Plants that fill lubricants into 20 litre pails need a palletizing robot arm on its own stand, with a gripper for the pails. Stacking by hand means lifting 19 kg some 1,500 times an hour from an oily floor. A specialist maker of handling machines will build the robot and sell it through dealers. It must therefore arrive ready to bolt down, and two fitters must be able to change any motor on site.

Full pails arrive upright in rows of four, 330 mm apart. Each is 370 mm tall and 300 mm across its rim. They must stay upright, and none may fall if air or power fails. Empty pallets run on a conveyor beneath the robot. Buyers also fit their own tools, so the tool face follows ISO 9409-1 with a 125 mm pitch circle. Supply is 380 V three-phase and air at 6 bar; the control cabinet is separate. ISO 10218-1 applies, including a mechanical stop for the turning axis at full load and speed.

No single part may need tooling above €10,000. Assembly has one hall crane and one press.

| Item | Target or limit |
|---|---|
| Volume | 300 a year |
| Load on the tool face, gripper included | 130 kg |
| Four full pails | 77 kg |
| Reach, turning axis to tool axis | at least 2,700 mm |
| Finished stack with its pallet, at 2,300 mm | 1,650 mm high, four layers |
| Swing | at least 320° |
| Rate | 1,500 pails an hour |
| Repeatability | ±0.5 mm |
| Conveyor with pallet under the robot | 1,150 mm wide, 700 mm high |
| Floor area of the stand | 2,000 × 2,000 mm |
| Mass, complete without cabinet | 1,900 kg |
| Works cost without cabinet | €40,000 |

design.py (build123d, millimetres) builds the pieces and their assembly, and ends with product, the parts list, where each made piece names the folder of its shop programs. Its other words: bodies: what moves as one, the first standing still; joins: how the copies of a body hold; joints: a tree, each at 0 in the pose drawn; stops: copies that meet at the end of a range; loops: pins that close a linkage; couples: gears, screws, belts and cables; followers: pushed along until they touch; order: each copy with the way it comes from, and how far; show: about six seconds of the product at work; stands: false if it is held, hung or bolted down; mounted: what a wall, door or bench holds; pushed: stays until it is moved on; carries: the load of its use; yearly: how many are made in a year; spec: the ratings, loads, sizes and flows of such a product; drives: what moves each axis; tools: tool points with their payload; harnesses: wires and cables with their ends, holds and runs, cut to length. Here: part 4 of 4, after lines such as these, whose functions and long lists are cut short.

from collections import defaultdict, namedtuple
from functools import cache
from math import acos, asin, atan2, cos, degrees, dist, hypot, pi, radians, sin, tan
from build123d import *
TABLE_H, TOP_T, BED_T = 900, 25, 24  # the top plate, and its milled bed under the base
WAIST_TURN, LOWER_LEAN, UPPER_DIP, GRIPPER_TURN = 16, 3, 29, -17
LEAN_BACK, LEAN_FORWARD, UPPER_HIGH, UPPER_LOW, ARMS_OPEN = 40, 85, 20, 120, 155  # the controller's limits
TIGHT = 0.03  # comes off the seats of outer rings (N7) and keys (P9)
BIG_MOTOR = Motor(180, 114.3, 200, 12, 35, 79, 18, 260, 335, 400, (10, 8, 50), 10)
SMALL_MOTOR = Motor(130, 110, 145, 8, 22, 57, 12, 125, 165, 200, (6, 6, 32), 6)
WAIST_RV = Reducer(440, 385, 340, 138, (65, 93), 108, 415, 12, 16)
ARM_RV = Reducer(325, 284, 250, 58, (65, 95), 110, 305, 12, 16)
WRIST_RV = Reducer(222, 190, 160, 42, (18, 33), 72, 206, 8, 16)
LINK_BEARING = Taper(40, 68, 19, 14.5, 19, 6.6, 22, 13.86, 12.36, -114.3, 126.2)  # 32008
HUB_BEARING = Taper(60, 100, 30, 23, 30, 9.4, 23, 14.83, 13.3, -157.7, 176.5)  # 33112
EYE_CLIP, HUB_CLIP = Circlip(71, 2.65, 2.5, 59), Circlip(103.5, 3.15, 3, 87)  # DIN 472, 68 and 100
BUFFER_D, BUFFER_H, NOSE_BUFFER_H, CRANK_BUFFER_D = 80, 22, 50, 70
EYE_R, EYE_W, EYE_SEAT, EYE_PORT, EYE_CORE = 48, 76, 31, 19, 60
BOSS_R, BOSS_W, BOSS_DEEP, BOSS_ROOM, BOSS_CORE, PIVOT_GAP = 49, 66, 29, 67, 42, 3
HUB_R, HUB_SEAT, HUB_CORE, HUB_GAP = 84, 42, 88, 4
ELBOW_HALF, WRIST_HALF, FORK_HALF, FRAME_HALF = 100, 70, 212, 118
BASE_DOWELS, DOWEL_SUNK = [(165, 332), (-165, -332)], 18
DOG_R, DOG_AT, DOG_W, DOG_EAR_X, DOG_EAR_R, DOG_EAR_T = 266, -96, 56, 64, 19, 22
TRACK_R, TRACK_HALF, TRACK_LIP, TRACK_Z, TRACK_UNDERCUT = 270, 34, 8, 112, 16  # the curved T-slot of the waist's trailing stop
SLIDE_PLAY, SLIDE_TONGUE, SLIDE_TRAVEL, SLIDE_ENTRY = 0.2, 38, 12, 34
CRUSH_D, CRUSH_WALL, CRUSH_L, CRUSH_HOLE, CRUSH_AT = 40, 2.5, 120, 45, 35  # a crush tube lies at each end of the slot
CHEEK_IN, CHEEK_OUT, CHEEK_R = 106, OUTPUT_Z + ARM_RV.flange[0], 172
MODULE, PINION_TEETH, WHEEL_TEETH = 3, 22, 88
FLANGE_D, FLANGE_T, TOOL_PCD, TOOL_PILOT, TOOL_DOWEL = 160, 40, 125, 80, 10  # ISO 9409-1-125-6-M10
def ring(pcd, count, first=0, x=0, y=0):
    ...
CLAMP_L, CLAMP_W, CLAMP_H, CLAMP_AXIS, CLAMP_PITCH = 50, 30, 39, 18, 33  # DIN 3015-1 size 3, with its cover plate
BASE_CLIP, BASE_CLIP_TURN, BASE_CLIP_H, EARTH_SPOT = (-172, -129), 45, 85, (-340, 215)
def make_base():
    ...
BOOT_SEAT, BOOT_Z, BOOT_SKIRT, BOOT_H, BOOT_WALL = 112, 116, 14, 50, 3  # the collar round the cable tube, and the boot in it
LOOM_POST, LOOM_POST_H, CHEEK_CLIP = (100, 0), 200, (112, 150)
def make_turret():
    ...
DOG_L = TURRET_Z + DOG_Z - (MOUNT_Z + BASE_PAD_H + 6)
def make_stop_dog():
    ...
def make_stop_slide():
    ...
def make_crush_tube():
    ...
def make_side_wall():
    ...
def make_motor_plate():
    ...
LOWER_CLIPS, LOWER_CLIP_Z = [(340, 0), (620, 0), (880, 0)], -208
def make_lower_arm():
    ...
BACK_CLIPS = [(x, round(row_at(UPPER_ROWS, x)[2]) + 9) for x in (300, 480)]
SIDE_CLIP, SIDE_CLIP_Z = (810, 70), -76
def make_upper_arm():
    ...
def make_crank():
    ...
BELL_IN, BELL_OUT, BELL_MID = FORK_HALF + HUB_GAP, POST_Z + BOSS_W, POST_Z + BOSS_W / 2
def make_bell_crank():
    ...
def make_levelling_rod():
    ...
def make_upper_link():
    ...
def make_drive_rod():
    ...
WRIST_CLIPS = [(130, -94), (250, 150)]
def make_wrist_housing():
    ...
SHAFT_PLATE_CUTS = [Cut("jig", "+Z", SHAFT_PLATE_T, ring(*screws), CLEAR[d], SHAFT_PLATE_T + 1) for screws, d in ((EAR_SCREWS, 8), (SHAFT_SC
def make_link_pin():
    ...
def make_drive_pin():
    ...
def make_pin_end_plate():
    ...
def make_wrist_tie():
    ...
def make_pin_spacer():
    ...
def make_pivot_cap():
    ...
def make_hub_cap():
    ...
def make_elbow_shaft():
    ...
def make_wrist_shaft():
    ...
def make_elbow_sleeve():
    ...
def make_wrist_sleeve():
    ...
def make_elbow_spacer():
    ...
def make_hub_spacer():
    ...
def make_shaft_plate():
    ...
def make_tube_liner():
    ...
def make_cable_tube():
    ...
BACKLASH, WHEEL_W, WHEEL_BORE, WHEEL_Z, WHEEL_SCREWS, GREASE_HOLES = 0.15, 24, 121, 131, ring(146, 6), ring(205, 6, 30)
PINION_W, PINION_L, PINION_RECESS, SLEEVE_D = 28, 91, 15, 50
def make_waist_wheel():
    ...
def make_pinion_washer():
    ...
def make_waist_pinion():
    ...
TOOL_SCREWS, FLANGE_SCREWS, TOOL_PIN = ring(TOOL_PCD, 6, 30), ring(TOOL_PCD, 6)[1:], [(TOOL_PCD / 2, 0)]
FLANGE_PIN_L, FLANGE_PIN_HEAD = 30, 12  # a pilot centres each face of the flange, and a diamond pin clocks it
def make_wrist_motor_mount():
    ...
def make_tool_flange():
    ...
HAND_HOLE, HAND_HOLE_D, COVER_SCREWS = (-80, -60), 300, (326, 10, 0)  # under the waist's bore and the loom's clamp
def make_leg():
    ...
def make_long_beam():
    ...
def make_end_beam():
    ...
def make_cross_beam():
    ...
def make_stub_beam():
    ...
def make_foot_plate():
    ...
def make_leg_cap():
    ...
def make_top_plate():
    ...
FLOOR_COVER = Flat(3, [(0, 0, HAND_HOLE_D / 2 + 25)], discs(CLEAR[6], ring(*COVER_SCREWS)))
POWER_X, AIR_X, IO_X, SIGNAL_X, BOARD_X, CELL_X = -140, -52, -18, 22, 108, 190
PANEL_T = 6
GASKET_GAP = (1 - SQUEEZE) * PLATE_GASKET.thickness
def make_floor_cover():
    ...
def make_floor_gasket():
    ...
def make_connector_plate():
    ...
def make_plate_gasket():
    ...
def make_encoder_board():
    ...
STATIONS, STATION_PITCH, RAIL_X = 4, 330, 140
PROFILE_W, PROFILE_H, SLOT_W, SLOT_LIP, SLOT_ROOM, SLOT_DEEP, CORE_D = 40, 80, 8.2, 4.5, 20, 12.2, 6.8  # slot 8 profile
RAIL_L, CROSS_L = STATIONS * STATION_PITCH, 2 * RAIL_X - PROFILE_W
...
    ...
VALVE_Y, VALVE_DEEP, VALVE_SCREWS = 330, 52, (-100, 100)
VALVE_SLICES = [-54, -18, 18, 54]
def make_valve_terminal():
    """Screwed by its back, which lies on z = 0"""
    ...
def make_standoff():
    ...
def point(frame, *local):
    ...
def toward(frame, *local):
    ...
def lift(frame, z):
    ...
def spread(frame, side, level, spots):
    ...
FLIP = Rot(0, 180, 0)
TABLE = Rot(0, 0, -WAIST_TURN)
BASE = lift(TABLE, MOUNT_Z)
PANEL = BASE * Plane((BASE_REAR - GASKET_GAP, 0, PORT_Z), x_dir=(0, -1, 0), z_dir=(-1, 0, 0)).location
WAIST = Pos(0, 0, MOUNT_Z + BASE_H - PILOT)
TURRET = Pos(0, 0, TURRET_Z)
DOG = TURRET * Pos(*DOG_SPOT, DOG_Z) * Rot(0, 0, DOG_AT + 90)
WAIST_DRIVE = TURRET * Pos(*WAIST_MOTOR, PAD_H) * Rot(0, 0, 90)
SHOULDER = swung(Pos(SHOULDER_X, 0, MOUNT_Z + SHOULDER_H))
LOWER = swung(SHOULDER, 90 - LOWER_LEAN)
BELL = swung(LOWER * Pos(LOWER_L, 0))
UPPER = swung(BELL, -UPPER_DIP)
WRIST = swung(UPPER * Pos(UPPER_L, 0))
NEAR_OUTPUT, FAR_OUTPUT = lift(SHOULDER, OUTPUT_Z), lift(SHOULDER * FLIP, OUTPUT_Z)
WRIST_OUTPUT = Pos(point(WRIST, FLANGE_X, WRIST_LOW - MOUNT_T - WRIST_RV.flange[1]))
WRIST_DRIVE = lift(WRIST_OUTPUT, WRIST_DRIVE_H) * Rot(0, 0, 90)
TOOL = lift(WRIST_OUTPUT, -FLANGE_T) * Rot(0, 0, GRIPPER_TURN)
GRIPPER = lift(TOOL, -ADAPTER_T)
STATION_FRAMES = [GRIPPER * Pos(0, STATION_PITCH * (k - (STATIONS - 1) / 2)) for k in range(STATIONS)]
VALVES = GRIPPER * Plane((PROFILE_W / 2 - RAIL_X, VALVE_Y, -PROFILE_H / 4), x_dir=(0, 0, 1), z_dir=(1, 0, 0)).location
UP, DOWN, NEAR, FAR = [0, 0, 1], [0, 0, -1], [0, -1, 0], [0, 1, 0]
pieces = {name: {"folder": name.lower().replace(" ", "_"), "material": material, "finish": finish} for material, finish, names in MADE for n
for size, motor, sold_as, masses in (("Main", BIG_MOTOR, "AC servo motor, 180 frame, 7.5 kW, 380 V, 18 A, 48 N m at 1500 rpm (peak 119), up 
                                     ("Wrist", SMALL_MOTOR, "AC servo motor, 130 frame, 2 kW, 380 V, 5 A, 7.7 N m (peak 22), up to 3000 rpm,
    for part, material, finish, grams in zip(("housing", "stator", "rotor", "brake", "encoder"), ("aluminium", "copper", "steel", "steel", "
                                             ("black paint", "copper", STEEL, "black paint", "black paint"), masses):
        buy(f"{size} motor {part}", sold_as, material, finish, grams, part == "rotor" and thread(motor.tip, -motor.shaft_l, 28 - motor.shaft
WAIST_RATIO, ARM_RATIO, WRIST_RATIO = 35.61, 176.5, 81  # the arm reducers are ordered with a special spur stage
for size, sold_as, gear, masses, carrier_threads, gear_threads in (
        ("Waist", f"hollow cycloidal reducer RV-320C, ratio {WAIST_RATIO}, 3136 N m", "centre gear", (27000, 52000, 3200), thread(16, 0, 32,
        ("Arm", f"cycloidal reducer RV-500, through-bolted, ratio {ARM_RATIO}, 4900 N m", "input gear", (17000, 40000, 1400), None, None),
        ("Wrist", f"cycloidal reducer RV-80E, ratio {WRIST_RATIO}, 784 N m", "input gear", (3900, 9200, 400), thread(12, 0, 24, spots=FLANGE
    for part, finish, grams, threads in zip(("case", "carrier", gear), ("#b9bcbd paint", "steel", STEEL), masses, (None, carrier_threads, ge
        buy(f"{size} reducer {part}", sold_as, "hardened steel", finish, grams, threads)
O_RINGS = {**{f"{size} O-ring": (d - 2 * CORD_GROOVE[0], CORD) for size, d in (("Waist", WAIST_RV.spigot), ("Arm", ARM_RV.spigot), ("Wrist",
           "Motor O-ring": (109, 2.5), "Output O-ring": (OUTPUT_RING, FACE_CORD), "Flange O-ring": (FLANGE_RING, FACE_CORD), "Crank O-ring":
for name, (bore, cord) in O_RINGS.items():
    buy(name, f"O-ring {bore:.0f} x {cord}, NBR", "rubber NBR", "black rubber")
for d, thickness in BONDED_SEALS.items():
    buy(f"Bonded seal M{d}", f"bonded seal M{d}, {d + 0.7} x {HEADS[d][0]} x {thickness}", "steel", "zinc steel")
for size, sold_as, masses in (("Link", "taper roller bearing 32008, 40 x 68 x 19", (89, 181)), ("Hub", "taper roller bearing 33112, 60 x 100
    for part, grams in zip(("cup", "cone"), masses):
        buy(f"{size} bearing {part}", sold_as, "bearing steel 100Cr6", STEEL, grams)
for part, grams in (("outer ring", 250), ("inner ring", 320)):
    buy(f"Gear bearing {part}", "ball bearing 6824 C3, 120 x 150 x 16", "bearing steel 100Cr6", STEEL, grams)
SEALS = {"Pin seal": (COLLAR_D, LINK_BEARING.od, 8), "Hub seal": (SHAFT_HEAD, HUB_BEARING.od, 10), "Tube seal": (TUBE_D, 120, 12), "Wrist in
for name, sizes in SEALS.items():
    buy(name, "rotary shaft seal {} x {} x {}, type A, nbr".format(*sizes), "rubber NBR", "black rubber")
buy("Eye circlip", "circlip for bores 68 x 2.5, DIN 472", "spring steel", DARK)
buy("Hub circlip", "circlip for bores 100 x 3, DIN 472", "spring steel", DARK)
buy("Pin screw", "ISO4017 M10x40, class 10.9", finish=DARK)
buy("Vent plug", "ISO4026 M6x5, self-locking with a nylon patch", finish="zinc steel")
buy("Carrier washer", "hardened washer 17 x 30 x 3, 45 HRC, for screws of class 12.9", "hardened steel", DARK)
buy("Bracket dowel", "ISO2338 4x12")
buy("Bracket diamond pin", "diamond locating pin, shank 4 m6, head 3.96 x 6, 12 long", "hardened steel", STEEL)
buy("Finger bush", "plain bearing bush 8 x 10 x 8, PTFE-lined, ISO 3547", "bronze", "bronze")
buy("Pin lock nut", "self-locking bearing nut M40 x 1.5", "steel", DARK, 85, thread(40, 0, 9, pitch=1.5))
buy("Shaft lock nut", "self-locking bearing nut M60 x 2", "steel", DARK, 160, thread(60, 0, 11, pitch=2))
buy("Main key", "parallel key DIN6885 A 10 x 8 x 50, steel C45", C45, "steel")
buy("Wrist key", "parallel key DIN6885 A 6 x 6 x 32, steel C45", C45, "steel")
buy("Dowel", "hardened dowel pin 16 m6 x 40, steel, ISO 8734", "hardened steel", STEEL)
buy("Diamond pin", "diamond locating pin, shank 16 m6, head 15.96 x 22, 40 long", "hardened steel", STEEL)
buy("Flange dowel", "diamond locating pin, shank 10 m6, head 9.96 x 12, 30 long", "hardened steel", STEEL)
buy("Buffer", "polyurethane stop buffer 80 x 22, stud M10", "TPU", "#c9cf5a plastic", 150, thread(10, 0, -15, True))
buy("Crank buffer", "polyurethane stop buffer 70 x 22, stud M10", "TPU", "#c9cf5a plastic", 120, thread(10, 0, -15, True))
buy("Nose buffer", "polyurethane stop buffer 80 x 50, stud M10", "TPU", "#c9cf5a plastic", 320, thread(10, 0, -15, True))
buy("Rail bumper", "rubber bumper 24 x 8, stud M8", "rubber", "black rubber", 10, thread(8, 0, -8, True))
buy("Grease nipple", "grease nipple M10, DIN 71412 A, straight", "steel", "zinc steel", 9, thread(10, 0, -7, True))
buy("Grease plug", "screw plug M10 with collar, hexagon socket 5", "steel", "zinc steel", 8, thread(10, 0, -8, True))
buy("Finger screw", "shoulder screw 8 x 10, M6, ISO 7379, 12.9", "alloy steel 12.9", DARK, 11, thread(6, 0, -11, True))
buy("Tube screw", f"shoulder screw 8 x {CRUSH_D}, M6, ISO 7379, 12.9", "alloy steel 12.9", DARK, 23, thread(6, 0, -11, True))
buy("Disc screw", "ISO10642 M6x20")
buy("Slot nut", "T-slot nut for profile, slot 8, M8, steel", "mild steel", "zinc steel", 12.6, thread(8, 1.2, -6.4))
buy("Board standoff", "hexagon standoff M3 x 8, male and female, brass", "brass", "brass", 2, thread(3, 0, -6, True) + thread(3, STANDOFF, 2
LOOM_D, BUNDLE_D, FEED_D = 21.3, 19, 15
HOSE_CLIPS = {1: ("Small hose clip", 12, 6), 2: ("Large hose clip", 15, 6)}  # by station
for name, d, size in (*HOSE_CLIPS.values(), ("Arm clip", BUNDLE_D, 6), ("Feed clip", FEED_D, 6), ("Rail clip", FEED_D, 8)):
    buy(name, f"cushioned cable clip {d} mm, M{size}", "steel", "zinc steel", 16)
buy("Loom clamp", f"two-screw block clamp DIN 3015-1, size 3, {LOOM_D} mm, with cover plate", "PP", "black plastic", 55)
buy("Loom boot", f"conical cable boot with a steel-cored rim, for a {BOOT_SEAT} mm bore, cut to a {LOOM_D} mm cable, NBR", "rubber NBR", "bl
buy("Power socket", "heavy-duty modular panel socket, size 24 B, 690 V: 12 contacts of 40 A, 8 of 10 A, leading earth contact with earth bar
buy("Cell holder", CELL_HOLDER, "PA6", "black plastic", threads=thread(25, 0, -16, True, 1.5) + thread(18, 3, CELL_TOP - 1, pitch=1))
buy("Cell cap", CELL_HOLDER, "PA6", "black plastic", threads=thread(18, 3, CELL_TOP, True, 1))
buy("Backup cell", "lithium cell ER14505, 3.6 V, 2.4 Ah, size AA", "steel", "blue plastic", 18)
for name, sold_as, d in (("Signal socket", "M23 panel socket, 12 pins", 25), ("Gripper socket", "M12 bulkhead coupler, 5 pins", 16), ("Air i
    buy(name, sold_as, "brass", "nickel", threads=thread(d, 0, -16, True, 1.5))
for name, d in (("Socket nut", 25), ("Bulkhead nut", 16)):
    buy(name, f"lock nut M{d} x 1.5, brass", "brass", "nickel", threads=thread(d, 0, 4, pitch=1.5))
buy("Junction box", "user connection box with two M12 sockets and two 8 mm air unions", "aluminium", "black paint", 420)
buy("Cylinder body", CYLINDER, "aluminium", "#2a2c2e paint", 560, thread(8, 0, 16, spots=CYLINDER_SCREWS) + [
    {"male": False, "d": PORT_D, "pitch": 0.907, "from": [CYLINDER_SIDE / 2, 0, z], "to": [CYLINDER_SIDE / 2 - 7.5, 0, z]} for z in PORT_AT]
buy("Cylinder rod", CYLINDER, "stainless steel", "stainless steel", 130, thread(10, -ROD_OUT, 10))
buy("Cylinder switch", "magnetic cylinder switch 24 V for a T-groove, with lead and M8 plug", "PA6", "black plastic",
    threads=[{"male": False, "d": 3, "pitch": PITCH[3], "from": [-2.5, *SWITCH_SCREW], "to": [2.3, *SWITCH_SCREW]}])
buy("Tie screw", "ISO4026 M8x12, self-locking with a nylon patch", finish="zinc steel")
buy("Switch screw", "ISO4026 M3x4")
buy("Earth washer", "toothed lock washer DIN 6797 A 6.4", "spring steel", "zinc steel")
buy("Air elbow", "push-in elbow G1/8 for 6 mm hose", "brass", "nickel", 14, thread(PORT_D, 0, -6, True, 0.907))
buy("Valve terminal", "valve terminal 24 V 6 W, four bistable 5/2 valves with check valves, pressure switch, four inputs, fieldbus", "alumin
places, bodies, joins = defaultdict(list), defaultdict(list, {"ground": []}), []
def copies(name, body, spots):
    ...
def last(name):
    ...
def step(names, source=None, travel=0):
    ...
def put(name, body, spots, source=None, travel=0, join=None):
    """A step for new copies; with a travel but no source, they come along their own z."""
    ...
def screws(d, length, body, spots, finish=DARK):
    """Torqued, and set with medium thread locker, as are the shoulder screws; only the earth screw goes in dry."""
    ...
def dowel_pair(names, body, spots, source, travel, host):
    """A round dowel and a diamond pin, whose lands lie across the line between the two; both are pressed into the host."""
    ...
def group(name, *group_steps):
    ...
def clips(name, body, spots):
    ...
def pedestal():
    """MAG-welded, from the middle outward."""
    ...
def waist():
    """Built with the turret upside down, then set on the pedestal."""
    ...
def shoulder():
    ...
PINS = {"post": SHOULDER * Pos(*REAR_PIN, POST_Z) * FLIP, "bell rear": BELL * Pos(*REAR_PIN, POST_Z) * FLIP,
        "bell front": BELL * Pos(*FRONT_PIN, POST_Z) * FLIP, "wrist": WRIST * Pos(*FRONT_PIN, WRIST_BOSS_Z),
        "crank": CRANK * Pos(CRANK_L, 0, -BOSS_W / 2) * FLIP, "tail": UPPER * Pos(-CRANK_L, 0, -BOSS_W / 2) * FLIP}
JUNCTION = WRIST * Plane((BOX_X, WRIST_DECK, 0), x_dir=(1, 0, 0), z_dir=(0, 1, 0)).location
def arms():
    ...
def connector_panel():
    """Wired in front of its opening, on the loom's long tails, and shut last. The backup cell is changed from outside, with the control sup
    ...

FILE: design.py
def floor_cover():
    """Shuts the hand hole from below, once the loom is in its clamp."""
    under = TABLE * Pos(*HAND_HOLE, TABLE_H) * FLIP
    return [put("Floor gasket", "ground", under, travel=110), put("Floor cover", "ground", lift(under, GASKET_GAP), travel=110),
            screws(6, 16, "ground", spread(under, "+Z", GASKET_GAP + FLOOR_COVER.thickness, ring(*COVER_SCREWS)))]


joints, loops, drives = [], [], []


def hinge(name, on_body, moves, frame, axis=None, **more):
    joints.append({"name": name, "type": "hinge", "on": on_body, "moves": moves, "at": point(frame), "axis": axis or toward(frame), **more})


def bushed(name, body, frame, flat):
    """A plate with a dry bush pressed into each of its reamed holes."""
    return [group(body, put(name, body, frame), put("Finger bush", body, spread(frame, "+Z", (FINGER_T - FINGER_BUSH[2]) / 2, flat.cuts[0].spots), None, 10, (last(name), "press"))),
            step([f"@{body}"], toward(frame), 10)]


def station(number, frame):
    """One cylinder draws a spider up, whose four links swing the hooks in under a pail's rim."""
    slide, deck, floor, done = f"spider {number}", lift(frame, DECK_Z), lift(frame, UNDER_Z - BRACKET_L - LID_DISC.thickness), []
    cylinder = copies("Cylinder body", "gripper", [deck]) + copies("Cylinder rod", slide, [deck])
    joints.append({"name": f"grip {number}", "type": "slide", "on": "gripper", "moves": slide, "at": point(deck), "axis": DOWN, "range": [0, STROKE]})
    drives.append({"joint": f"grip {number}", "by": cylinder, "rated": 890, "peak": 990, "speed": 100})  # 6 bar on the rod side, with and without friction
    brackets = [frame * Rot(0, 0, 45 + 90 * k) * Pos(BRACKET_R, 0, UNDER_Z) for k in range(4)]
    clip = clips(HOSE_CLIPS[number][0], "gripper", [deck * Pos(*HOSE_SPOT)]) if number in HOSE_CLIPS else []
    done += [put("Station plate", "gripper", lift(frame, UNDER_Z)), *clip, step(cylinder, UP, 10), screws(8, 20, "gripper", spread(frame, "-Z", UNDER_Z, CYLINDER_SCREWS)),
             put("Air elbow", "gripper", elbows(frame), travel=8),
             put("Cylinder switch", "gripper", deck * Pos(SWITCH_SPOT), UP, 36), put("Switch screw", "gripper", spread(deck * Pos(SWITCH_SPOT), "-X", -1.5, [SWITCH_SCREW]), travel=6),
             *[s for bracket in brackets for s in dowel_pair(("Bracket dowel", "Bracket diamond pin"), "gripper", spread(bracket, "-Z", BRACKET_DOWEL[1] / 2, BRACKET_DOWELS),
                                                             DOWN, 10, f"Station plate-{number}")],
             put("Finger bracket", "gripper", brackets, DOWN, 10), screws(6, 20, "gripper", spread(deck, "+Z", 0, BRACKET_SPOTS)),
             put("Rod spacer", slide, lift(frame, SPIDER_Z + SPIDER.thickness), DOWN, 10), put("Spider", slide, lift(frame, SPIDER_Z) * Rot(0, 0, 45), DOWN, 10),
             screws(10, 50, slide, [lift(frame, SPIDER_Z) * FLIP]),
             put("Lid disc", "gripper", floor, DOWN, 10), put("Disc screw", "gripper", spread(floor, "-Z", 0, BRACKET_SPOTS), travel=22)]
    for k, bracket in enumerate(brackets, 1):
        finger, link = f"finger {number}{'abcd'[k - 1]}", f"link {number}{'abcd'[k - 1]}"
        pivot = bracket * Pos(0, -BRACKET_T / 2, -PIVOT_DROP) * Rot(90, 0, 0)
        low = pivot * Pos(*FINGER_PIN, JOINT_PLAY + FINGER_T)
        high = low * Pos(0, LINK_L)
        done += [*bushed("Finger", finger, lift(pivot, JOINT_PLAY), FINGER), put("Finger screw", "gripper", pivot, travel=18),
                 *bushed("Finger link", link, lift(high, JOINT_PLAY), FINGER_LINK), put("Finger screw", slide, high, travel=18), put("Finger screw", finger, low, travel=18)]
        hinge(finger, "gripper", finger, pivot)
        hinge(link, slide, link, high)
        loops.append({"between": [link, finger], "at": point(low), "axis": toward(low)})
    return [group(f"station {number}", *done),
            put("Gripper post", "gripper", spread(deck, "+Z", 0, POST_SPOTS), DOWN, 10), step([f"@station {number}"], DOWN, 80),
            screws(8, 80, "gripper", spread(frame, "-Z", UNDER_Z, POST_SPOTS))]


def elbows(frame):
    """A cylinder's two air elbows; those of each pair of stations face each other."""
    ahead = STATION_FRAMES.index(frame) % 2 == 0
    return [place * Rot(0, 0, -90 if ahead else 90) for place in spread(lift(frame, DECK_Z), "+X", CYLINDER_SIDE / 2, [(0, z) for z in PORT_AT])]


def gripper():
    """The adapter goes on the flange, the frame under it, then the stations."""
    middle, along, done = lift(GRIPPER, -PROFILE_H / 2), toward(GRIPPER, 0, 1, 0), []
    for s in (-1, 1):
        nuts = spread(GRIPPER, "+Z", -SLOT_LIP, [p for p in [*ADAPTER_SCREWS, FEED_SPOT] if p[0] * s > 0])
        nuts += [nut for frame in STATION_FRAMES for nut in spread(frame, "-Z", SLOT_LIP - PROFILE_H, [p for p in POST_SPOTS if p[0] * s > 0])]
        nuts += spread(VALVES, "+Z", -SLOT_LIP, [(0, y) for y in VALVE_SCREWS if s < 0])
        done += [put("Gripper rail", "gripper", middle * Pos(s * RAIL_X, 0) * Rot(90, 0 if s > 0 else 180, 0), s > 0 and toward(GRIPPER, 1, 0, 0), 10)]
        done += [put("Slot nut", "gripper", nut, along, RAIL_L) for nut in sorted(nuts, key=lambda nut: nut.position.dot(Vector(along)))]
        if s < 0:
            done += [put("Cross member", "gripper", spread(middle, "+X", 0, [(y, 0) for y in CROSS_AT]), toward(GRIPPER, 1, 0, 0), 10),
                     put("Valve terminal", "gripper", VALVES, travel=10), screws(8, 25, "gripper", spread(VALVES, "+Z", 15, [(0, y) for y in VALVE_SCREWS]))]
        done.append(screws(8, 50, "gripper", spread(middle, "+X" if s > 0 else "-X", s * (ADAPTER_W / 2 - RAIL_SEATS.depth), [(y, z) for y in CROSS_AT for _, z in CORES])))
    done += [put("Rail bumper", "gripper", spread(middle, side, s * RAIL_L / 2, [(x, CORES[0][1]) for x in (RAIL_X, -RAIL_X)]), travel=10) for side, s in (("+Y", 1), ("-Y", -1))]
    return [put("Adapter plate", "gripper", GRIPPER, DOWN, 10), screws(10, 30, "gripper", spread(GRIPPER, "-Z", 0, TOOL_SCREWS)),
            group("gripper frame", *done), step(["@gripper frame"], DOWN, 20), screws(8, 25, "gripper", spread(GRIPPER, "+Z", ADAPTER_T, ADAPTER_SCREWS)),
            *[s for k, frame in enumerate(STATION_FRAMES, 1) for s in station(k, frame)]]


FEED_SPOT = (RAIL_X, 330)
LOOM_CLAMPS = {"base": BASE * Pos(*BASE_CLIP, BASE_CLIP_H) * Rot(0, 0, BASE_CLIP_TURN) * FLIP, "turret": TURRET * Pos(*LOOM_POST, LOOM_POST_H) * Rot(0, 0, 90)}
ARM_CLIPS = {"cheek": spread(TURRET, "+Y", CHEEK_OUT, [CHEEK_CLIP])[0] * Rot(0, 0, 90),
             **{f"lower{k}": place * Rot(0, 0, 90) for k, place in enumerate(spread(LOWER, "-Z", LOWER_CLIP_Z, LOWER_CLIPS), 1)},
             **{f"back{k}": spread(UPPER, "+Y", y, [(x, 0)])[0] * Rot(0, 0, -90) for k, (x, y) in enumerate(BACK_CLIPS, 1)},
             "side": spread(UPPER, "-Z", SIDE_CLIP_Z, [SIDE_CLIP])[0] * Rot(0, 0, 90), "wrist": spread(WRIST, "-Z", -FRAME_HALF, WRIST_CLIPS)[0] * Rot(0, 0, 90)}
FEED_CLIPS = {"top": spread(WRIST, "-Z", -FRAME_HALF, WRIST_CLIPS)[1] * Rot(0, 0, 45), "rail": GRIPPER * Pos(*FEED_SPOT)}

order = [*pedestal(), *waist(), *shoulder(), *arms(), *gripper(),
         *[s for name, body in zip(ARM_CLIPS, ["turret", *["lower arm"] * 3, *["upper arm"] * 3, "wrist"]) for s in clips("Arm clip", body, [ARM_CLIPS[name]])],
         *clips("Feed clip", "wrist", [FEED_CLIPS["top"]]), put("Rail clip", "gripper", FEED_CLIPS["rail"], travel=20), screws(8, 12, "gripper", [lift(FEED_CLIPS["rail"], CLIP_T)]),
         *connector_panel(), *floor_cover()]

# ======== Axes. Shoulder: forward is positive. Elbow drive: raising the upper arm is positive.
# The controller also keeps the angle between the arms within 40 to 155 degrees, so each of these two axes reaches its two ends

hinge("waist", "ground", "turret", WAIST, range=[-180 - WAIST_TURN, 180 - WAIST_TURN])
hinge("shoulder", "turret", "lower arm", NEAR_OUTPUT, FAR, range=[-LEAN_BACK - LOWER_LEAN, LEAN_FORWARD - LOWER_LEAN], after={"elbow drive": 9})
hinge("elbow drive", "turret", "crank", FAR_OUTPUT, NEAR, range=[UPPER_DIP - UPPER_LOW, UPPER_DIP + UPPER_HIGH], after={"shoulder": 50})
hinge("elbow", "lower arm", "upper arm", BELL)
hinge("wrist pivot", "upper arm", "wrist", WRIST)
hinge("flange", "wrist", "gripper", WRIST_OUTPUT, range=[-360 - GRIPPER_TURN, 360 - GRIPPER_TURN])
hinge("bell crank", "lower arm", "bell crank", lift(BELL, BELL_IN + HUB_SEAT))
for rod, (host, pin), (other_host, other_pin) in (("drive rod", ("crank", "crank"), ("upper arm", "tail")), ("levelling rod", ("turret", "post"), ("bell crank", "bell rear")),
                                                  ("upper link", ("bell crank", "bell front"), ("wrist", "wrist"))):
    hinge(rod, host, rod, lift(PINS[pin], PIVOT_GAP + EYE_SEAT), NEAR)
    loops.append({"between": [rod, other_host], "at": point(PINS[other_pin], 0, 0, PIVOT_GAP + EYE_SEAT), "axis": NEAR})
hinge("waist gear", "turret", "waist gear", lift(WAIST, WHEEL_Z))
hinge("waist rotor", "turret", "waist rotor", WAIST_DRIVE)
hinge("shoulder rotor", "turret", "shoulder rotor", lift(NEAR_OUTPUT, ARM_DRIVE_H), FAR)
hinge("elbow rotor", "turret", "elbow rotor", lift(FAR_OUTPUT, ARM_DRIVE_H), NEAR)
hinge("flange rotor", "wrist", "flange rotor", WRIST_DRIVE)
hinge("waist stop", "ground", "stop slide", lift(BASE, TRACK_Z), range=[-SLIDE_TRAVEL, SLIDE_TRAVEL])

couples = [{"follows": "waist gear", "drive": "waist", "ratio": WAIST_RATIO, "between": ["Waist reducer centre gear-1", "Waist reducer carrier-1"], "unit": True},
           {"follows": "waist rotor", "drive": "waist gear", "ratio": -WHEEL_TEETH / PINION_TEETH, "between": ["Waist pinion-1", "Waist wheel-1"]},
           {"follows": "shoulder rotor", "drive": "shoulder", "ratio": ARM_RATIO, "between": ["Arm reducer input gear-2", "Arm reducer carrier-2"], "unit": True},
           {"follows": "elbow rotor", "drive": "elbow drive", "ratio": ARM_RATIO, "between": ["Arm reducer input gear-1", "Arm reducer carrier-1"], "unit": True},
           {"follows": "flange rotor", "drive": "flange", "ratio": WRIST_RATIO, "between": ["Wrist reducer input gear-1", "Wrist reducer carrier-1"], "unit": True}]
# Motor torque x ratio x 0.8, or the reducer's rating where that is less; the drives' current limits are set to it. The crank takes the upper arm's moment,
# so with 130 kg on the flange the shoulder holds 4500 N m at full reach: 92% of the reducer's rating, and 32 of the motor's 48 N m.
# The speeds are peaks within a stroke; the motor's rated power lifts that load at 75 degrees a second.
drives[:0] = [{"joint": joint, "by": [f"{size} motor stator-{k}", f"{size} motor rotor-{k}"], "rated": rated, "peak": peak, "speed": speed, "brake": True}
              for joint, size, k, rated, peak, speed in (("waist", "Main", 1, 3100, 7800, 120), ("shoulder", "Main", 3, 4900, 12250, 100),
                                                         ("elbow drive", "Main", 2, 4900, 12250, 100), ("flange", "Wrist", 1, 500, 1400, 220))]

# ======== Wiring. The cabinet, with its four servo drives, 24 V supply and two-channel stop circuit, is left out: the cables end at the base.
# 380 V from each drive, 18 A (wrist 5 A): power socket, sleeved cores through the waist, a sheathed and screened servo cable, each motor's M23 plug. A stop takes the torque off and drops the brakes.
# 24 V from each drive's brake output, 1.2 A: a pair in the same cable.
# Earth: the socket's leading contact, its earth bar, and from there the base and each motor. The servo cables' screens are clamped in the plugs' shells, and joined to their earth cores where the jackets end.
# 5 V, 0.5 A, and four data pairs: signal socket, encoder board (fuse, diode for the 3.6 V backup cell), loom, each encoder's M17 plug. The board's standoffs earth these screens.
# 24 V, 0.4 A, and CAN from the I/O board: gripper socket, loom, junction box, feed loop, valve terminal; from there to the four cylinder switches.
# Air, 6 bar: air inlet, loom, junction box, feed loop, valve terminal; two hoses to each cylinder.

def encoder_pins(axis):
    return ["+5V", "GND", f"SD{axis}+", f"SD{axis}-", "VBAT", "GND", "SCREEN"]


def end(copy, by, frame, at, out, **more):
    return {"on": copy, "by": by, "at": point(frame, *at), "out": toward(frame, *out), **more}


def held(copy, frame, d):
    return {"by": copy, "at": point(frame, *clip_axis(d)), "along": toward(frame, 0, 1, 0)}


def breakout(frame, at, along):
    return {"at": point(frame, *at), "along": toward(frame, *along)}


def braided(*via):
    return {"via": list(via), "cover": "braid"}


def tied(*via):
    return {"via": list(via), "cover": "ties"}


def cable(kind, start, finish, cores, amps):
    """Pin to like pin; each core is (pin, net, colour)."""
    return {"kind": kind, "from": start, "to": finish, "cores": [[net, str(pin), str(pin), colour, amps * (net != "SCREEN")] for pin, net, colour in cores]}


def hose(d, start, finish):
    return {"kind": f"PU hose {d}x{d - 2}", "d": d, "from": start, "to": finish}


SIGNAL_PINS = [net for axis in range(1, 5) for net in encoder_pins(axis)[2:4]] + ["VIN", "GND"]
IO_CABLE, ENCODER_COLOURS = "4x0.25 screened robot cable", ["brown", "blue", "white", "green", "yellow", "grey", "screen"]
IO_CORES = [(1, "SCREEN", "screen"), (2, "+24V", "red"), (3, "0V", "black"), (4, "CAN_H", "white"), (5, "CAN_L", "blue")]  # CAN on M12, CiA 303-1
MOTORS = [("Main", 1, BIG_MOTOR, WAIST_DRIVE), ("Main", 3, BIG_MOTOR, lift(NEAR_OUTPUT, ARM_DRIVE_H)),
          ("Main", 2, BIG_MOTOR, lift(FAR_OUTPUT, ARM_DRIVE_H)), ("Wrist", 1, SMALL_MOTOR, WRIST_DRIVE)]


def box_port(name, by):
    x, z = BOX_PORTS[name]
    return end("Junction box-1", by, JUNCTION, (x, BOX_SIZE[1] / 2, z), (0, 1, 0), keyed=name)


def loom():
    """Crosses the waist as loose cores and screened pairs, none over 4 mm, in a greased sleeve that hangs clear of the floor between its clamp and the boot, and twists in the lined tube.
    The cables' jackets begin on the turret, where the loom parts; it climbs the far side of the arm with a loop at each joint."""
    def insert(x, y, sunk=0):
        return point(PANEL, POWER_X + x, y, PANEL_T - INSERT_DEEP - sunk)

    contacts = {str(5 * axis + k + 1): insert(26 * (axis - 1.5) + 8 * (k % 3 - 1), 11 * (k // 3 - 1)) for axis in range(4) for k in range(5)}
    earths = {f"PE{k}": insert(22 * (k - 2), EARTH_BAR_Y, 6) for k in range(5)}
    ends = {"power": end("Power socket-1", "ferrule", PANEL, (POWER_X, 0, PANEL_T - INSERT_DEEP), DOWN, pins={**contacts, **earths}, amps=40),
            "earth": end("Screw M6x12-1", "ring M6", BASE, (*EARTH_SPOT, BASE_CLIP_H - WASHER_T), (0, -1, 0), row=DOWN),
            "io": end("Gripper socket-1", "M12 5", PANEL, (IO_X, 0, PANEL_T - 16), DOWN), "air": end("Air inlet-1", "fitting", PANEL, (AIR_X, 0, PANEL_T - 16), DOWN),
            "box io": box_port("io in", "M12 5"), "box air": box_port("air in", "fitting")}
    wires = [["PE", "power.PE0", "earth.1", "4 mm2 flex green-yellow"]]
    cables, stripped = [hose(8, "air", "box air")], []

    def through_waist(jacketed, section, pair=()):
        """A cable that has no jacket from its first end to the turret; the pins in pair stay a screened pair."""
        inner, outer = [], []
        for net, first, second, colour, amps in jacketed["cores"]:
            stripped.append(str(len(stripped) + 1))
            outer.append([net, stripped[-1], second, colour, amps])
            if first in pair:
                inner.append([net, first, stripped[-1], colour, amps])
            else:
                colour, _, size = colour.partition(" ")
                wires.append([net, f"{jacketed['from']}.{first}", f"fork.{stripped[-1]}", f"{size or f'{section} mm2'} PTFE 600 V {colour}", amps])
        cables.append({**jacketed, "from": "fork", "cores": outer})
        if inner:
            cables.append({"kind": "2x0.14 screened robot cable", "from": jacketed["from"], "to": "fork", "cores": inner})

    ends["fork"] = {"by": "strip", "body": "turret", **breakout(TURRET, (LOOM_POST[0] + 22, 0, LOOM_POST_H + CLAMP_AXIS), (1, 0, 0))}
    through_waist(cable(IO_CABLE, "io", "box io", IO_CORES, 0.4), 0.25, ("1", "4", "5"))
    for axis, (size, k, motor, frame) in enumerate(MOTORS, 1):
        angled = {"exit": DOWN} if axis == 1 else {"exit": FAR} if axis == 4 else {}
        ends[f"m{axis}"] = end(f"{size} motor housing-{k}", "M23 6", frame, power_socket(motor), (0, -1, 0), keyed="by the length of its branch", **angled)
        ends[f"e{axis}"] = end(f"{size} motor encoder-{k}", "M17 7", frame, encoder_socket(motor), (0, -1, 0), keyed="by the length of its branch", **angled)
        ends[f"b{axis}"] = {"board": "Encoder board-1", "ref": f"J{axis}", "keyed": "numbered sleeves"}
        section, amps = (4, 18) if size == "Main" else (1, 5)
        u, v, w, plus, minus = (str(5 * (axis - 1) + pin) for pin in range(1, 6))
        through_waist({"kind": f"4x{section}+2x0.5 screened robot cable 600 V", "from": "power", "to": f"m{axis}",  # on the M23 power insert, the third place is the leading earth
                       "cores": [[f"U{axis}", u, "1", "brown", amps], [f"V{axis}", v, "2", "black", amps], [f"W{axis}", w, "6", "grey", amps], ["PE", f"PE{axis}", "3", "green-yellow", 0],
                                 [f"BRAKE{axis}+", plus, "4", "red 0.5 mm2", 1.2], [f"BRAKE{axis}-", minus, "5", "blue 0.5 mm2", 1.2]]}, section)
        through_waist(cable("6x0.25 screened robot cable", f"b{axis}", f"e{axis}", zip(range(1, 8), encoder_pins(axis), ENCODER_COLOURS), 0.13), 0.25, ("3", "4", "7"))
    holds = {**{name: {"by": f"Loom clamp-{k}", **breakout(frame, (0, 0, CLAMP_AXIS), (0, 1, 0))} for k, (name, frame) in enumerate(LOOM_CLAMPS.items(), 1)},
             **{name: held(f"Arm clip-{k}", frame, BUNDLE_D) for k, (name, frame) in enumerate(ARM_CLIPS.items(), 1)},
             "boot": {"by": "Loom boot-1", **breakout(TURRET, (0, 0, BOOT_Z + BOOT_H - 6), UP)}, "panel": breakout(LOOM_CLAMPS["base"], (0, 40, CLAMP_AXIS), (0, 1, 0)),
             "near": breakout(TURRET, (182, -175, 192), (-2, -4, -1)), "far": breakout(TURRET, (195, 175, 200), (-1, 4, 0)), "hand": breakout(WRIST, (165, -74, -130), (1, 0, 0))}
    runs = [tied("power", 470, point(BASE, -300, 140, 66), point(BASE, -225, 20, 60), "panel"), ["earth", 380, "panel"],
            ["io", 350, point(BASE, -300, 20, 100), "panel"], ["air", 400, point(BASE, -290, 60, 30), "panel"],
            *[tied(f"b{axis}", 380, point(BASE, -330, -60, 110 - 20 * axis), "panel") for axis in range(1, 5)],
            {"via": ["panel", 40, "base", 745, point(BASE, -55, -185, 70), point(BASE, 20, -95, 70), point(BASE, 0, 0, 160), "boot", 136, "turret", 22, "fork"], "cover": "sleeve"},
            *[{"via": ["fork", length, point(TURRET, 212, s * 85, 210), side], "cover": "shrink"} for side, s, length in (("near", -1, 247), ("far", 1, 240))],
            ["near", 335, point(TURRET, 110, -215, 185), point(TURRET, 40, -160, 240), "m1"], ["near", 435, point(TURRET, 110, -225, 215), point(TURRET, 20, -190, 360), "e1"],
            ["near", 450, point(TURRET, 166, -290, 200), point(TURRET, 260, -450, 190), "m2"], ["near", 590, point(TURRET, 166, -290, 175), point(TURRET, 270, -590, 240), "e2"],
            ["far", 425, point(TURRET, 280, 440, 190), "m3"], ["far", 580, point(TURRET, 270, 580, 230), "e3"],
            braided("far", 455, point(TURRET, 180, 280, 150), point(TURRET, 140, 230, 85), "cheek"),
            braided("cheek", 1130, point(SHOULDER, -300, -60, -220), point(SHOULDER, -270, 170, -270), point(LOWER, 230, 80, -240), "lower1", 281, "lower2", 261, "lower3"),
            braided("lower3", 1060, point(LOWER, 1120, 110, -260), point(UPPER, -140, 170, -220), point(UPPER, 20, 335, -90), point(UPPER, 180, 285, -25), "back1", 187, "back2"),
            braided("back2", 400, point(UPPER, 610, 205, -45), point(UPPER, 710, 125, -94), "side", 760, point(UPPER, 1080, 50, -230), point(WRIST, -10, -30, -240), "wrist", 35, "hand"),
            ["hand", 345, point(WRIST, 300, -30, -160), "m4"], ["hand", 400, point(WRIST, 300, 30, -175), "e4"],
            ["hand", 325, point(WRIST, 205, -55, -200), point(WRIST, 125, -45, -220), "box io"], ["hand", 310, point(WRIST, 205, -30, -180), point(WRIST, 125, -20, -170), "box air"]]
    return {"name": "Arm loom", "after": "Plate gasket-1", "ends": ends, "holds": holds, "runs": runs, "wires": wires, "cables": cables}


def feed_loop():
    """Hangs in front of the wrist, long enough to wind round the flange."""
    ends = {"box io": box_port("io out", "M12 5"), "box air": box_port("air out", "fitting"),
            "io": end("Valve terminal-1", "M12 5", VALVES, (18, 78, 20), (1, 0, 0)), "air": end("Valve terminal-1", "fitting", VALVES, (18, -78, 20), (1, 0, 0))}
    holds = {"top": held("Feed clip-1", FEED_CLIPS["top"], FEED_D), "rail": held("Rail clip-1", FEED_CLIPS["rail"], FEED_D)}
    runs = [["box io", 305, point(WRIST, 145, 10, -165), "top"], ["box air", 295, point(WRIST, 160, 30, -145), "top"],
            {"via": ["top", 1270, point(WRIST, 320, 220, -125), point(WRIST, 385, 100, 100), point(WRIST, 430, -100, 170), point(WRIST, 440, -190, 0), "rail"], "cover": "spiral"}, ["rail", 335, "io"], ["rail", 290, "air"]]
    return {"name": "Gripper feed", "ends": ends, "holds": holds, "runs": runs, "cables": [cable(IO_CABLE, "box io", "io", IO_CORES, 0.4), hose(8, "box air", "air")]}


LINE_LENGTHS = {"shut": (140, 285, 250, 195), "open": (150, 290, 245, 180), "switch": (215, 275, 240, 160)}  # by station, from its clip or its valve

def gripper_lines():
    """Two hoses and a switch lead from the valves to each cylinder: those of the two far stations as one bundle, the others singly."""
    holds = {f"clip{k}": held(f"{name}-1", STATION_FRAMES[k - 1] * Pos(*HOSE_SPOT, DECK_Z), d) for k, (name, d, _) in HOSE_CLIPS.items()}
    bundle = {"name": "Far stations", "after": "@station 2", "ends": {}, "holds": holds, "runs": [{"via": ["clip2", 340, point(STATION_FRAMES[1], 68, 0, DECK_Z + 25), "clip1"], "cover": "ties"}], "cables": []}
    lines = [bundle]
    for k, frame in enumerate(STATION_FRAMES, 1):
        for row, (line, lengths) in enumerate(LINE_LENGTHS.items()):
            valve, cylinder, port = f"valve {k} {line}", f"cylinder {k} {line}", (18 * row - 28, VALVE_SLICES[-k], VALVE_DEEP)
            if line == "switch":
                ends = {valve: end("Valve terminal-1", "M8 3", VALVES, port, UP, keyed="numbered sleeves"),
                        cylinder: end(f"Cylinder switch-{k}", "lead", lift(frame, DECK_Z), SWITCH_SPOT, UP)}
                core = {**cable("3x0.14 cable", valve, cylinder, [(1, "+24V", "brown"), (3, "0V", "blue"), (4, f"GRIP{k}", "black")], 0.02), "d": 2.9}  # IEC 60947-5-2
            else:
                ends = {valve: end("Valve terminal-1", "fitting", VALVES, port, UP), cylinder: end(f"Air elbow-{2 * k - 1 + row}", "fitting", elbows(frame)[row], ELBOW_MOUTH, (0, 1, 0))}
                core = hose(6, valve, cylinder)
            if k in HOSE_CLIPS:
                around = [(10, 75, 25), (-55, 25, 35)] if line == "switch" else [(102, -40, 14 + 26 * row)]  # under the cross member
                detour = [point(frame, x, y, DECK_Z + z) for x, y, z in around if k == 2]
                bundle["ends"].update(ends)
                bundle["runs"] += [[valve, 350 + 30 * k, "clip2"], [f"clip{k}", lengths[k - 1], *detour, cylinder]]
                bundle["cables"].append(core)
            else:
                arc = [point(frame, 30, 140, DECK_Z + 90)] if (k, line) == (3, "open") else []
                lines.append({"name": f"Station {k} {line}", "ends": ends, "runs": [[valve, lengths[k - 1], *arc, cylinder]], "cables": [core]})
    return lines


harnesses = [loom(), feed_loop(), *gripper_lines(),
             {"name": "Signal tail", "after": "Screw M3x6-1", "runs": [{"via": ["socket", 105, "board"], "cover": "twisted"}],
              "ends": {"socket": end("Signal socket-1", "solder", PANEL, (SIGNAL_X, 0, PANEL_T - 16), DOWN, pitch=2), "board": {"board": "Encoder board-1", "ref": "J5"}},
              "wires": [[net, f"socket.{k}", f"board.{k}", f"AWG24 {colour}", 0.5] for k, (net, colour) in enumerate(zip(SIGNAL_PINS, ["white", "green"] * 4 + ["red", "black"]), 1)]},
             {"name": "Cell lead", "after": "Screw M3x6-1", "runs": [{"via": ["holder", 95, "board"], "cover": "twisted"}],
              "ends": {"holder": end("Cell holder-1", "solder", PANEL, (CELL_X, 0, PANEL_T - 60), DOWN, pitch=8), "board": {"board": "Encoder board-1", "ref": "BT1"}},
              "wires": [["CELL", "holder.1", "board.1", "AWG24 red", 0.01], ["GND", "holder.2", "board.2", "AWG24 black", 0.01]]}]

if __name__ == "__main__":
    def placed(name, piece):
        return [place * piece for place in places[name]]

    assembly = Compound(children=[
        *placed("Base", make_base()),  # Base
        *placed("Turret", make_turret()),  # Turret
        *placed("Motor plate", make_motor_plate()),  # Motor plate
        *placed("Side wall", make_side_wall()),  # Side wall
        *placed("Lower arm", make_lower_arm()),  # Lower arm
        *placed("Crank", make_crank()),  # Crank
        *placed("Bell crank", make_bell_crank()),  # Bell crank
        *placed("Levelling rod", make_levelling_rod()),  # Levelling rod
        *placed("Upper link", make_upper_link()),  # Upper link
        *placed("Drive rod", make_drive_rod()),  # Drive rod
        *placed("Stop dog", make_stop_dog()),  # Stop dog
        *placed("Upper arm", make_upper_arm()),  # Upper arm
        *placed("Wrist housing", make_wrist_housing()),  # Wrist housing
        *placed("Leg", make_leg()),  # Leg
        *placed("Long beam", make_long_beam()),  # Long beam
        *placed("End beam", make_end_beam()),  # End beam
        *placed("Cross beam", make_cross_beam()),  # Cross beam
        *placed("Stub beam", make_stub_beam()),  # Stub beam
        *placed("Foot plate", make_foot_plate()),  # Foot plate
        *placed("Leg cap", make_leg_cap()),  # Leg cap
        *placed("Top plate", make_top_plate()),  # Top plate
        *placed("Connector plate", make_connector_plate()),  # Connector plate
        *placed("Shaft plate", make_shaft_plate()),  # Shaft plate
        *placed("Pivot cap", make_pivot_cap()),  # Pivot cap
        *placed("Hub cap", make_hub_cap()),  # Hub cap
        *placed("Wrist motor mount", make_wrist_motor_mount()),  # Wrist motor mount
        *placed("Link pin", make_link_pin()),  # Link pin
        *placed("Drive pin", make_drive_pin()),  # Drive pin
        *placed("Wrist tie", make_wrist_tie()),  # Wrist tie
        *placed("Elbow shaft", make_elbow_shaft()),  # Elbow shaft
        *placed("Wrist shaft", make_wrist_shaft()),  # Wrist shaft
        *placed("Elbow sleeve", make_elbow_sleeve()),  # Elbow sleeve
        *placed("Wrist sleeve", make_wrist_sleeve()),  # Wrist sleeve
        *placed("Pin end plate", make_pin_end_plate()),  # Pin end plate
        *placed("Pin spacer", make_pin_spacer()),  # Pin spacer
        *placed("Elbow spacer", make_elbow_spacer()),  # Elbow spacer
        *placed("Hub spacer", make_hub_spacer()),  # Hub spacer
        *placed("Cable tube", make_cable_tube()),  # Cable tube
        *placed("Pinion washer", make_pinion_washer()),  # Pinion washer
        *placed("Tool flange", make_tool_flange()),  # Tool flange
        *placed("Stop slide", make_stop_slide()),  # Stop slide
        *placed("Crush tube", make_crush_tube()),  # Crush tube
        *placed("Floor cover", make_floor_cover()),  # Floor cover
        *placed("Floor gasket", make_floor_gasket()),  # Floor gasket
        *placed("Waist wheel", make_waist_wheel()),  # Waist wheel
        *placed("Waist pinion", make_waist_pinion()),  # Waist pinion
        *placed("Gripper rail", make_gripper_rail()),  # Gripper rail
        *placed("Cross member", make_cross_member()),  # Cross member
        *placed("Adapter plate", make_adapter_plate()),  # Adapter plate
        *placed("Gripper post", make_gripper_post()),  # Gripper post
        *placed("Rod spacer", make_rod_spacer()),  # Rod spacer
        *placed("Station plate", make_station_plate()),  # Station plate
        *placed("Lid disc", make_lid_disc()),  # Lid disc
        *placed("Spider", make_spider()),  # Spider
        *placed("Finger bracket", make_finger_bracket()),  # Finger bracket
        *placed("Finger", make_finger()),  # Finger
        *placed("Finger link", make_finger_link()),  # Finger link
        *placed("Tube liner", make_tube_liner()),  # Tube liner
        *placed("Plate gasket", make_plate_gasket()),  # Plate gasket
        *placed("Encoder board", make_encoder_board()),  # Encoder board
        *placed("Main motor housing", make_motor_housing(BIG_MOTOR)),  # Main motor housing
        *placed("Main motor stator", make_motor_stator(BIG_MOTOR)),  # Main motor stator
        *placed("Main motor rotor", make_motor_rotor(BIG_MOTOR)),  # Main motor rotor
        *placed("Main motor brake", make_motor_brake(BIG_MOTOR)),  # Main motor brake
        *placed("Main motor encoder", make_motor_encoder(BIG_MOTOR)),  # Main motor encoder
        *placed("Wrist motor housing", make_motor_housing(SMALL_MOTOR)),  # Wrist motor housing
        *placed("Wrist motor stator", make_motor_stator(SMALL_MOTOR)),  # Wrist motor stator
        *placed("Wrist motor rotor", make_motor_rotor(SMALL_MOTOR)),  # Wrist motor rotor
        *placed("Wrist motor brake", make_motor_brake(SMALL_MOTOR)),  # Wrist motor brake
        *placed("Wrist motor encoder", make_motor_encoder(SMALL_MOTOR)),  # Wrist motor encoder
        *placed("Waist reducer case", make_reducer_case(WAIST_RV)),  # Waist reducer case
        *placed("Waist reducer carrier", make_waist_carrier()),  # Waist reducer carrier
        *placed("Waist reducer centre gear", make_centre_gear()),  # Waist reducer centre gear
        *placed("Arm reducer case", make_reducer_case(ARM_RV)),  # Arm reducer case
        *placed("Arm reducer carrier", make_arm_carrier()),  # Arm reducer carrier
        *placed("Arm reducer input gear", make_input_gear(BIG_MOTOR, ARM_DRIVE_H, ARM_SUN, SLEEVE_D)),  # Arm reducer input gear
        *placed("Wrist reducer case", make_reducer_case(WRIST_RV)),  # Wrist reducer case
        *placed("Wrist reducer carrier", make_wrist_carrier()),  # Wrist reducer carrier
        *placed("Wrist reducer input gear", make_input_gear(SMALL_MOTOR, WRIST_DRIVE_H, WRIST_SUN, 35)),  # Wrist reducer input gear
        *placed("Waist O-ring", make_o_ring(*O_RINGS["Waist O-ring"])),  # Waist O-ring
        *placed("Arm O-ring", make_o_ring(*O_RINGS["Arm O-ring"])),  # Arm O-ring
        *placed("Wrist O-ring", make_o_ring(*O_RINGS["Wrist O-ring"])),  # Wrist O-ring
        *placed("Tube O-ring", make_o_ring(*O_RINGS["Tube O-ring"])),  # Tube O-ring
        *placed("Motor O-ring", make_o_ring(*O_RINGS["Motor O-ring"])),  # Motor O-ring
        *placed("Output O-ring", make_o_ring(*O_RINGS["Output O-ring"])),  # Output O-ring
        *placed("Flange O-ring", make_o_ring(*O_RINGS["Flange O-ring"])),  # Flange O-ring
        *placed("Crank O-ring", make_o_ring(*O_RINGS["Crank O-ring"])),  # Crank O-ring
        *placed("Bonded seal M6", make_bonded_seal(6)),  # Bonded seal M6
        *placed("Bonded seal M10", make_bonded_seal(10)),  # Bonded seal M10
        *placed("Link bearing cup", make_cup(LINK_BEARING)),  # Link bearing cup
        *placed("Link bearing cone", make_cone(LINK_BEARING)),  # Link bearing cone
        *placed("Hub bearing cup", make_cup(HUB_BEARING)),  # Hub bearing cup
        *placed("Hub bearing cone", make_cone(HUB_BEARING)),  # Hub bearing cone
        *placed("Gear bearing outer ring", make_gear_bearing(True)),  # Gear bearing outer ring
        *placed("Gear bearing inner ring", make_gear_bearing(False)),  # Gear bearing inner ring
        *placed("Pin seal", make_lip_seal(*SEALS["Pin seal"])),  # Pin seal
        *placed("Hub seal", make_lip_seal(*SEALS["Hub seal"])),  # Hub seal
        *placed("Tube seal", make_lip_seal(*SEALS["Tube seal"])),  # Tube seal
        *placed("Wrist input seal", make_lip_seal(*SEALS["Wrist input seal"])),  # Wrist input seal
        *placed("Eye circlip", make_circlip(EYE_CLIP)),  # Eye circlip
        *placed("Hub circlip", make_circlip(HUB_CLIP)),  # Hub circlip
        *placed("Pin screw", make_hex_screw(10, 40)),  # Pin screw
        *placed("Vent plug", make_set_screw(6, 5)),  # Vent plug
        *placed("Carrier washer", sleeve(*CARRIER_WASHER[:2], 0, CARRIER_WASHER[2])),  # Carrier washer
        *placed("Bracket dowel", make_dowel(*BRACKET_DOWEL)),  # Bracket dowel
        *placed("Bracket diamond pin", make_diamond_pin(*BRACKET_DOWEL, BRACKET_DOWEL[1] / 2)),  # Bracket diamond pin
        *placed("Finger bush", sleeve(FINGER_BUSH[1] + TIGHT, FINGER_BUSH[0], 0, FINGER_BUSH[2])),  # Finger bush
        *placed("Pin lock nut", make_lock_nut(40, 58, 9)),  # Pin lock nut
        *placed("Shaft lock nut", make_lock_nut(60, 80, 11)),  # Shaft lock nut
        *placed("Main key", make_key(BIG_MOTOR)),  # Main key
        *placed("Wrist key", make_key(SMALL_MOTOR)),  # Wrist key
        *placed("Dowel", make_dowel(16 + DOWEL_OVER[16], 40)),  # Dowel
        *placed("Diamond pin", make_diamond_pin(16, 40, 40 - DOWEL_SUNK)),  # Diamond pin
        *placed("Flange dowel", make_diamond_pin(TOOL_DOWEL, FLANGE_PIN_L, FLANGE_PIN_HEAD)),  # Flange dowel
        *placed("Buffer", make_buffer(BUFFER_D, BUFFER_H, 10, 15)),  # Buffer
        *placed("Nose buffer", make_buffer(BUFFER_D, NOSE_BUFFER_H, 10, 15)),  # Nose buffer
        *placed("Crank buffer", make_buffer(CRANK_BUFFER_D, BUFFER_H, 10, 15)),  # Crank buffer
        *placed("Tie screw", make_set_screw(8, 12)),  # Tie screw
        *placed("Rail bumper", make_buffer(24, 8, 8, 8)),  # Rail bumper
        *placed("Grease nipple", make_grease_nipple()),  # Grease nipple
        *placed("Grease plug", make_grease_plug()),  # Grease plug
        *placed("Finger screw", make_shoulder_screw(8, FINGER_SHEET, 6, 11)),  # Finger screw
        *placed("Tube screw", make_shoulder_screw(8, CRUSH_D, 6, 11)),  # Tube screw
        *placed("Disc screw", make_sunk_screw()),  # Disc screw
        *placed("Slot nut", make_slot_nut()),  # Slot nut
        *placed("Board standoff", make_standoff()),  # Board standoff
        *placed("Small hose clip", make_clip(HOSE_CLIPS[1][1])),  # Small hose clip
        *placed("Large hose clip", make_clip(HOSE_CLIPS[2][1])),  # Large hose clip
        *placed("Loom clamp", make_loom_clamp()),  # Loom clamp
        *placed("Loom boot", make_loom_boot()),  # Loom boot
        *placed("Arm clip", make_clip(BUNDLE_D)),  # Arm clip
        *placed("Feed clip", make_clip(FEED_D)),  # Feed clip
        *placed("Rail clip", make_clip(FEED_D, 8)),  # Rail clip
        *placed("Power socket", make_power_socket()),  # Power socket
        *placed("Cell holder", make_cell_holder()),  # Cell holder
        *placed("Cell cap", make_cell_cap()),  # Cell cap
        *placed("Backup cell", sleeve(CELL_D, 0, CELL_TOP - CELL_L, CELL_TOP)),  # Backup cell
        *placed("Signal socket", make_bulkhead(25)),  # Signal socket
        *placed("Gripper socket", make_bulkhead(16)),  # Gripper socket
        *placed("Air inlet", make_bulkhead(16)),  # Air inlet
        *placed("Socket nut", make_panel_nut(25)),  # Socket nut
        *placed("Bulkhead nut", make_panel_nut(16)),  # Bulkhead nut
        *placed("Junction box", make_junction_box()),  # Junction box
        *placed("Cylinder body", make_cylinder_body()),  # Cylinder body
        *placed("Cylinder rod", make_cylinder_rod()),  # Cylinder rod
        *placed("Cylinder switch", make_cylinder_switch()),  # Cylinder switch
        *placed("Switch screw", make_set_screw(3, 4)),  # Switch screw
        *placed("Earth washer", make_earth_washer()),  # Earth washer
        *placed("Air elbow", make_air_elbow()),  # Air elbow
        *placed("Valve terminal", make_valve_terminal()),  # Valve terminal
        *placed("Screw M3x6", make_screw(3, 6)),  # Screw M3x6
        *placed("Screw M4x10", make_screw(4, 10)),  # Screw M4x10
        *placed("Screw M6x12", make_screw(6, 12)),  # Screw M6x12
        *placed("Screw M6x16", make_screw(6, 16)),  # Screw M6x16
        *placed("Screw M6x20", make_screw(6, 20)),  # Screw M6x20
        *placed("Screw M6x30", make_screw(6, 30)),  # Screw M6x30
        *placed("Screw M6x50", make_screw(6, 50)),  # Screw M6x50
        *placed("Screw M8x12", make_screw(8, 12)),  # Screw M8x12
        *placed("Screw M8x20", make_screw(8, 20)),  # Screw M8x20
        *placed("Screw M8x25", make_screw(8, 25)),  # Screw M8x25
        *placed("Screw M8x30", make_screw(8, 30)),  # Screw M8x30
        *placed("Screw M8x35", make_screw(8, 35)),  # Screw M8x35
        *placed("Screw M8x50", make_screw(8, 50)),  # Screw M8x50
        *placed("Screw M8x80", make_screw(8, 80)),  # Screw M8x80
        *placed("Screw M10x25", make_screw(10, 25)),  # Screw M10x25
        *placed("Screw M10x30", make_screw(10, 30)),  # Screw M10x30
        *placed("Screw M10x35", make_screw(10, 35)),  # Screw M10x35
        *placed("Screw M10x50", make_screw(10, 50)),  # Screw M10x50
        *placed("Screw M12x35", make_screw(12, 35)),  # Screw M12x35
        *placed("Screw M12x45", make_screw(12, 45)),  # Screw M12x45
        *placed("Screw M12x50", make_screw(12, 50)),  # Screw M12x50
        *placed("Screw M12x80", make_screw(12, 80)),  # Screw M12x80
        *placed("Screw M16x35", make_screw(16, 35)),  # Screw M16x35
        *placed("Screw M16x45", make_screw(16, 45)),  # Screw M16x45
        *placed("Screw M16x55", make_screw(16, 55)),  # Screw M16x55
        *placed("Screw M16x140", make_screw(16, 140)),  # Screw M16x140
        *placed("Screw M20x50", make_screw(20, 50)),  # Screw M20x50
    ])

GRIPS = [f"grip {k + 1}" for k in range(STATIONS)]
product = {
    "name": "Four-axis palletizing robot with pail gripper",
    "yearly": 300,
    "pieces": pieces, "bodies": dict(bodies), "joins": joins, "joints": joints, "loops": loops, "couples": couples, "drives": drives,
    "followers": [{"joint": "waist stop", "between": ["Stop slide-1", "Stop dog-1"], "pushed": True}],
    "stops": [{"joint": "waist stop", "at": s * SLIDE_TRAVEL, "between": ["Stop slide-1", f"Crush tube-{k}"]} for s, k in ((-1, 1), (1, 2))],
    "tools": [{"on": "Tool flange-1", "at": point(TOOL), "payload_kg": 130}],  # the rating includes the gripper
    "order": order, "harnesses": harnesses,
    "stands": False, "mounted": [f"Foot plate-{k}" for k in range(1, 5)],
    "carries": [{"on": [f"Finger-{k + 1}" for k in range(4 * STATIONS)], "newtons": 760}],  # four full pails
    # Pick a row of pails from the conveyor, swing, turn the row and set it on the pallet
    "show": [{"move": {"shoulder": 22, "elbow drive": -27, **dict.fromkeys(GRIPS, STROKE)}, "seconds": 1.2},
             {"move": dict.fromkeys(GRIPS, 0), "seconds": 0.4},
             {"move": {"shoulder": 8, "elbow drive": 15}, "seconds": 1},
             {"move": {"waist": 95, "flange": -90, "shoulder": 25}, "seconds": 1.4},
             {"move": {"shoulder": 48, "elbow drive": -20}, "seconds": 1},
             {"move": dict.fromkeys(GRIPS, STROKE), "seconds": 0.4},
             {"move": {"shoulder": 20, "elbow drive": 10}, "seconds": 0.8},
             {"move": {"waist": 0, "shoulder": 0, "elbow drive": 0, "flange": 0, **dict.fromkeys(GRIPS, 0)}, "seconds": 1.4}],
    "spec": {"grams": 1160000 + 50000 + 430000,  # arm, gripper and pedestal; all three are estimates
             "volts": 380, "mates": [["Tool flange-1", "PCD 125"]],
             "loads": [{"on": "Stop dog-1", "newtons": 29500, "way": toward(DOG, 1, 0, 0), "at": point(DOG, -DOG_W / 2, 0, 7 - DOG_L)}]},  # the waist's peak torque
}
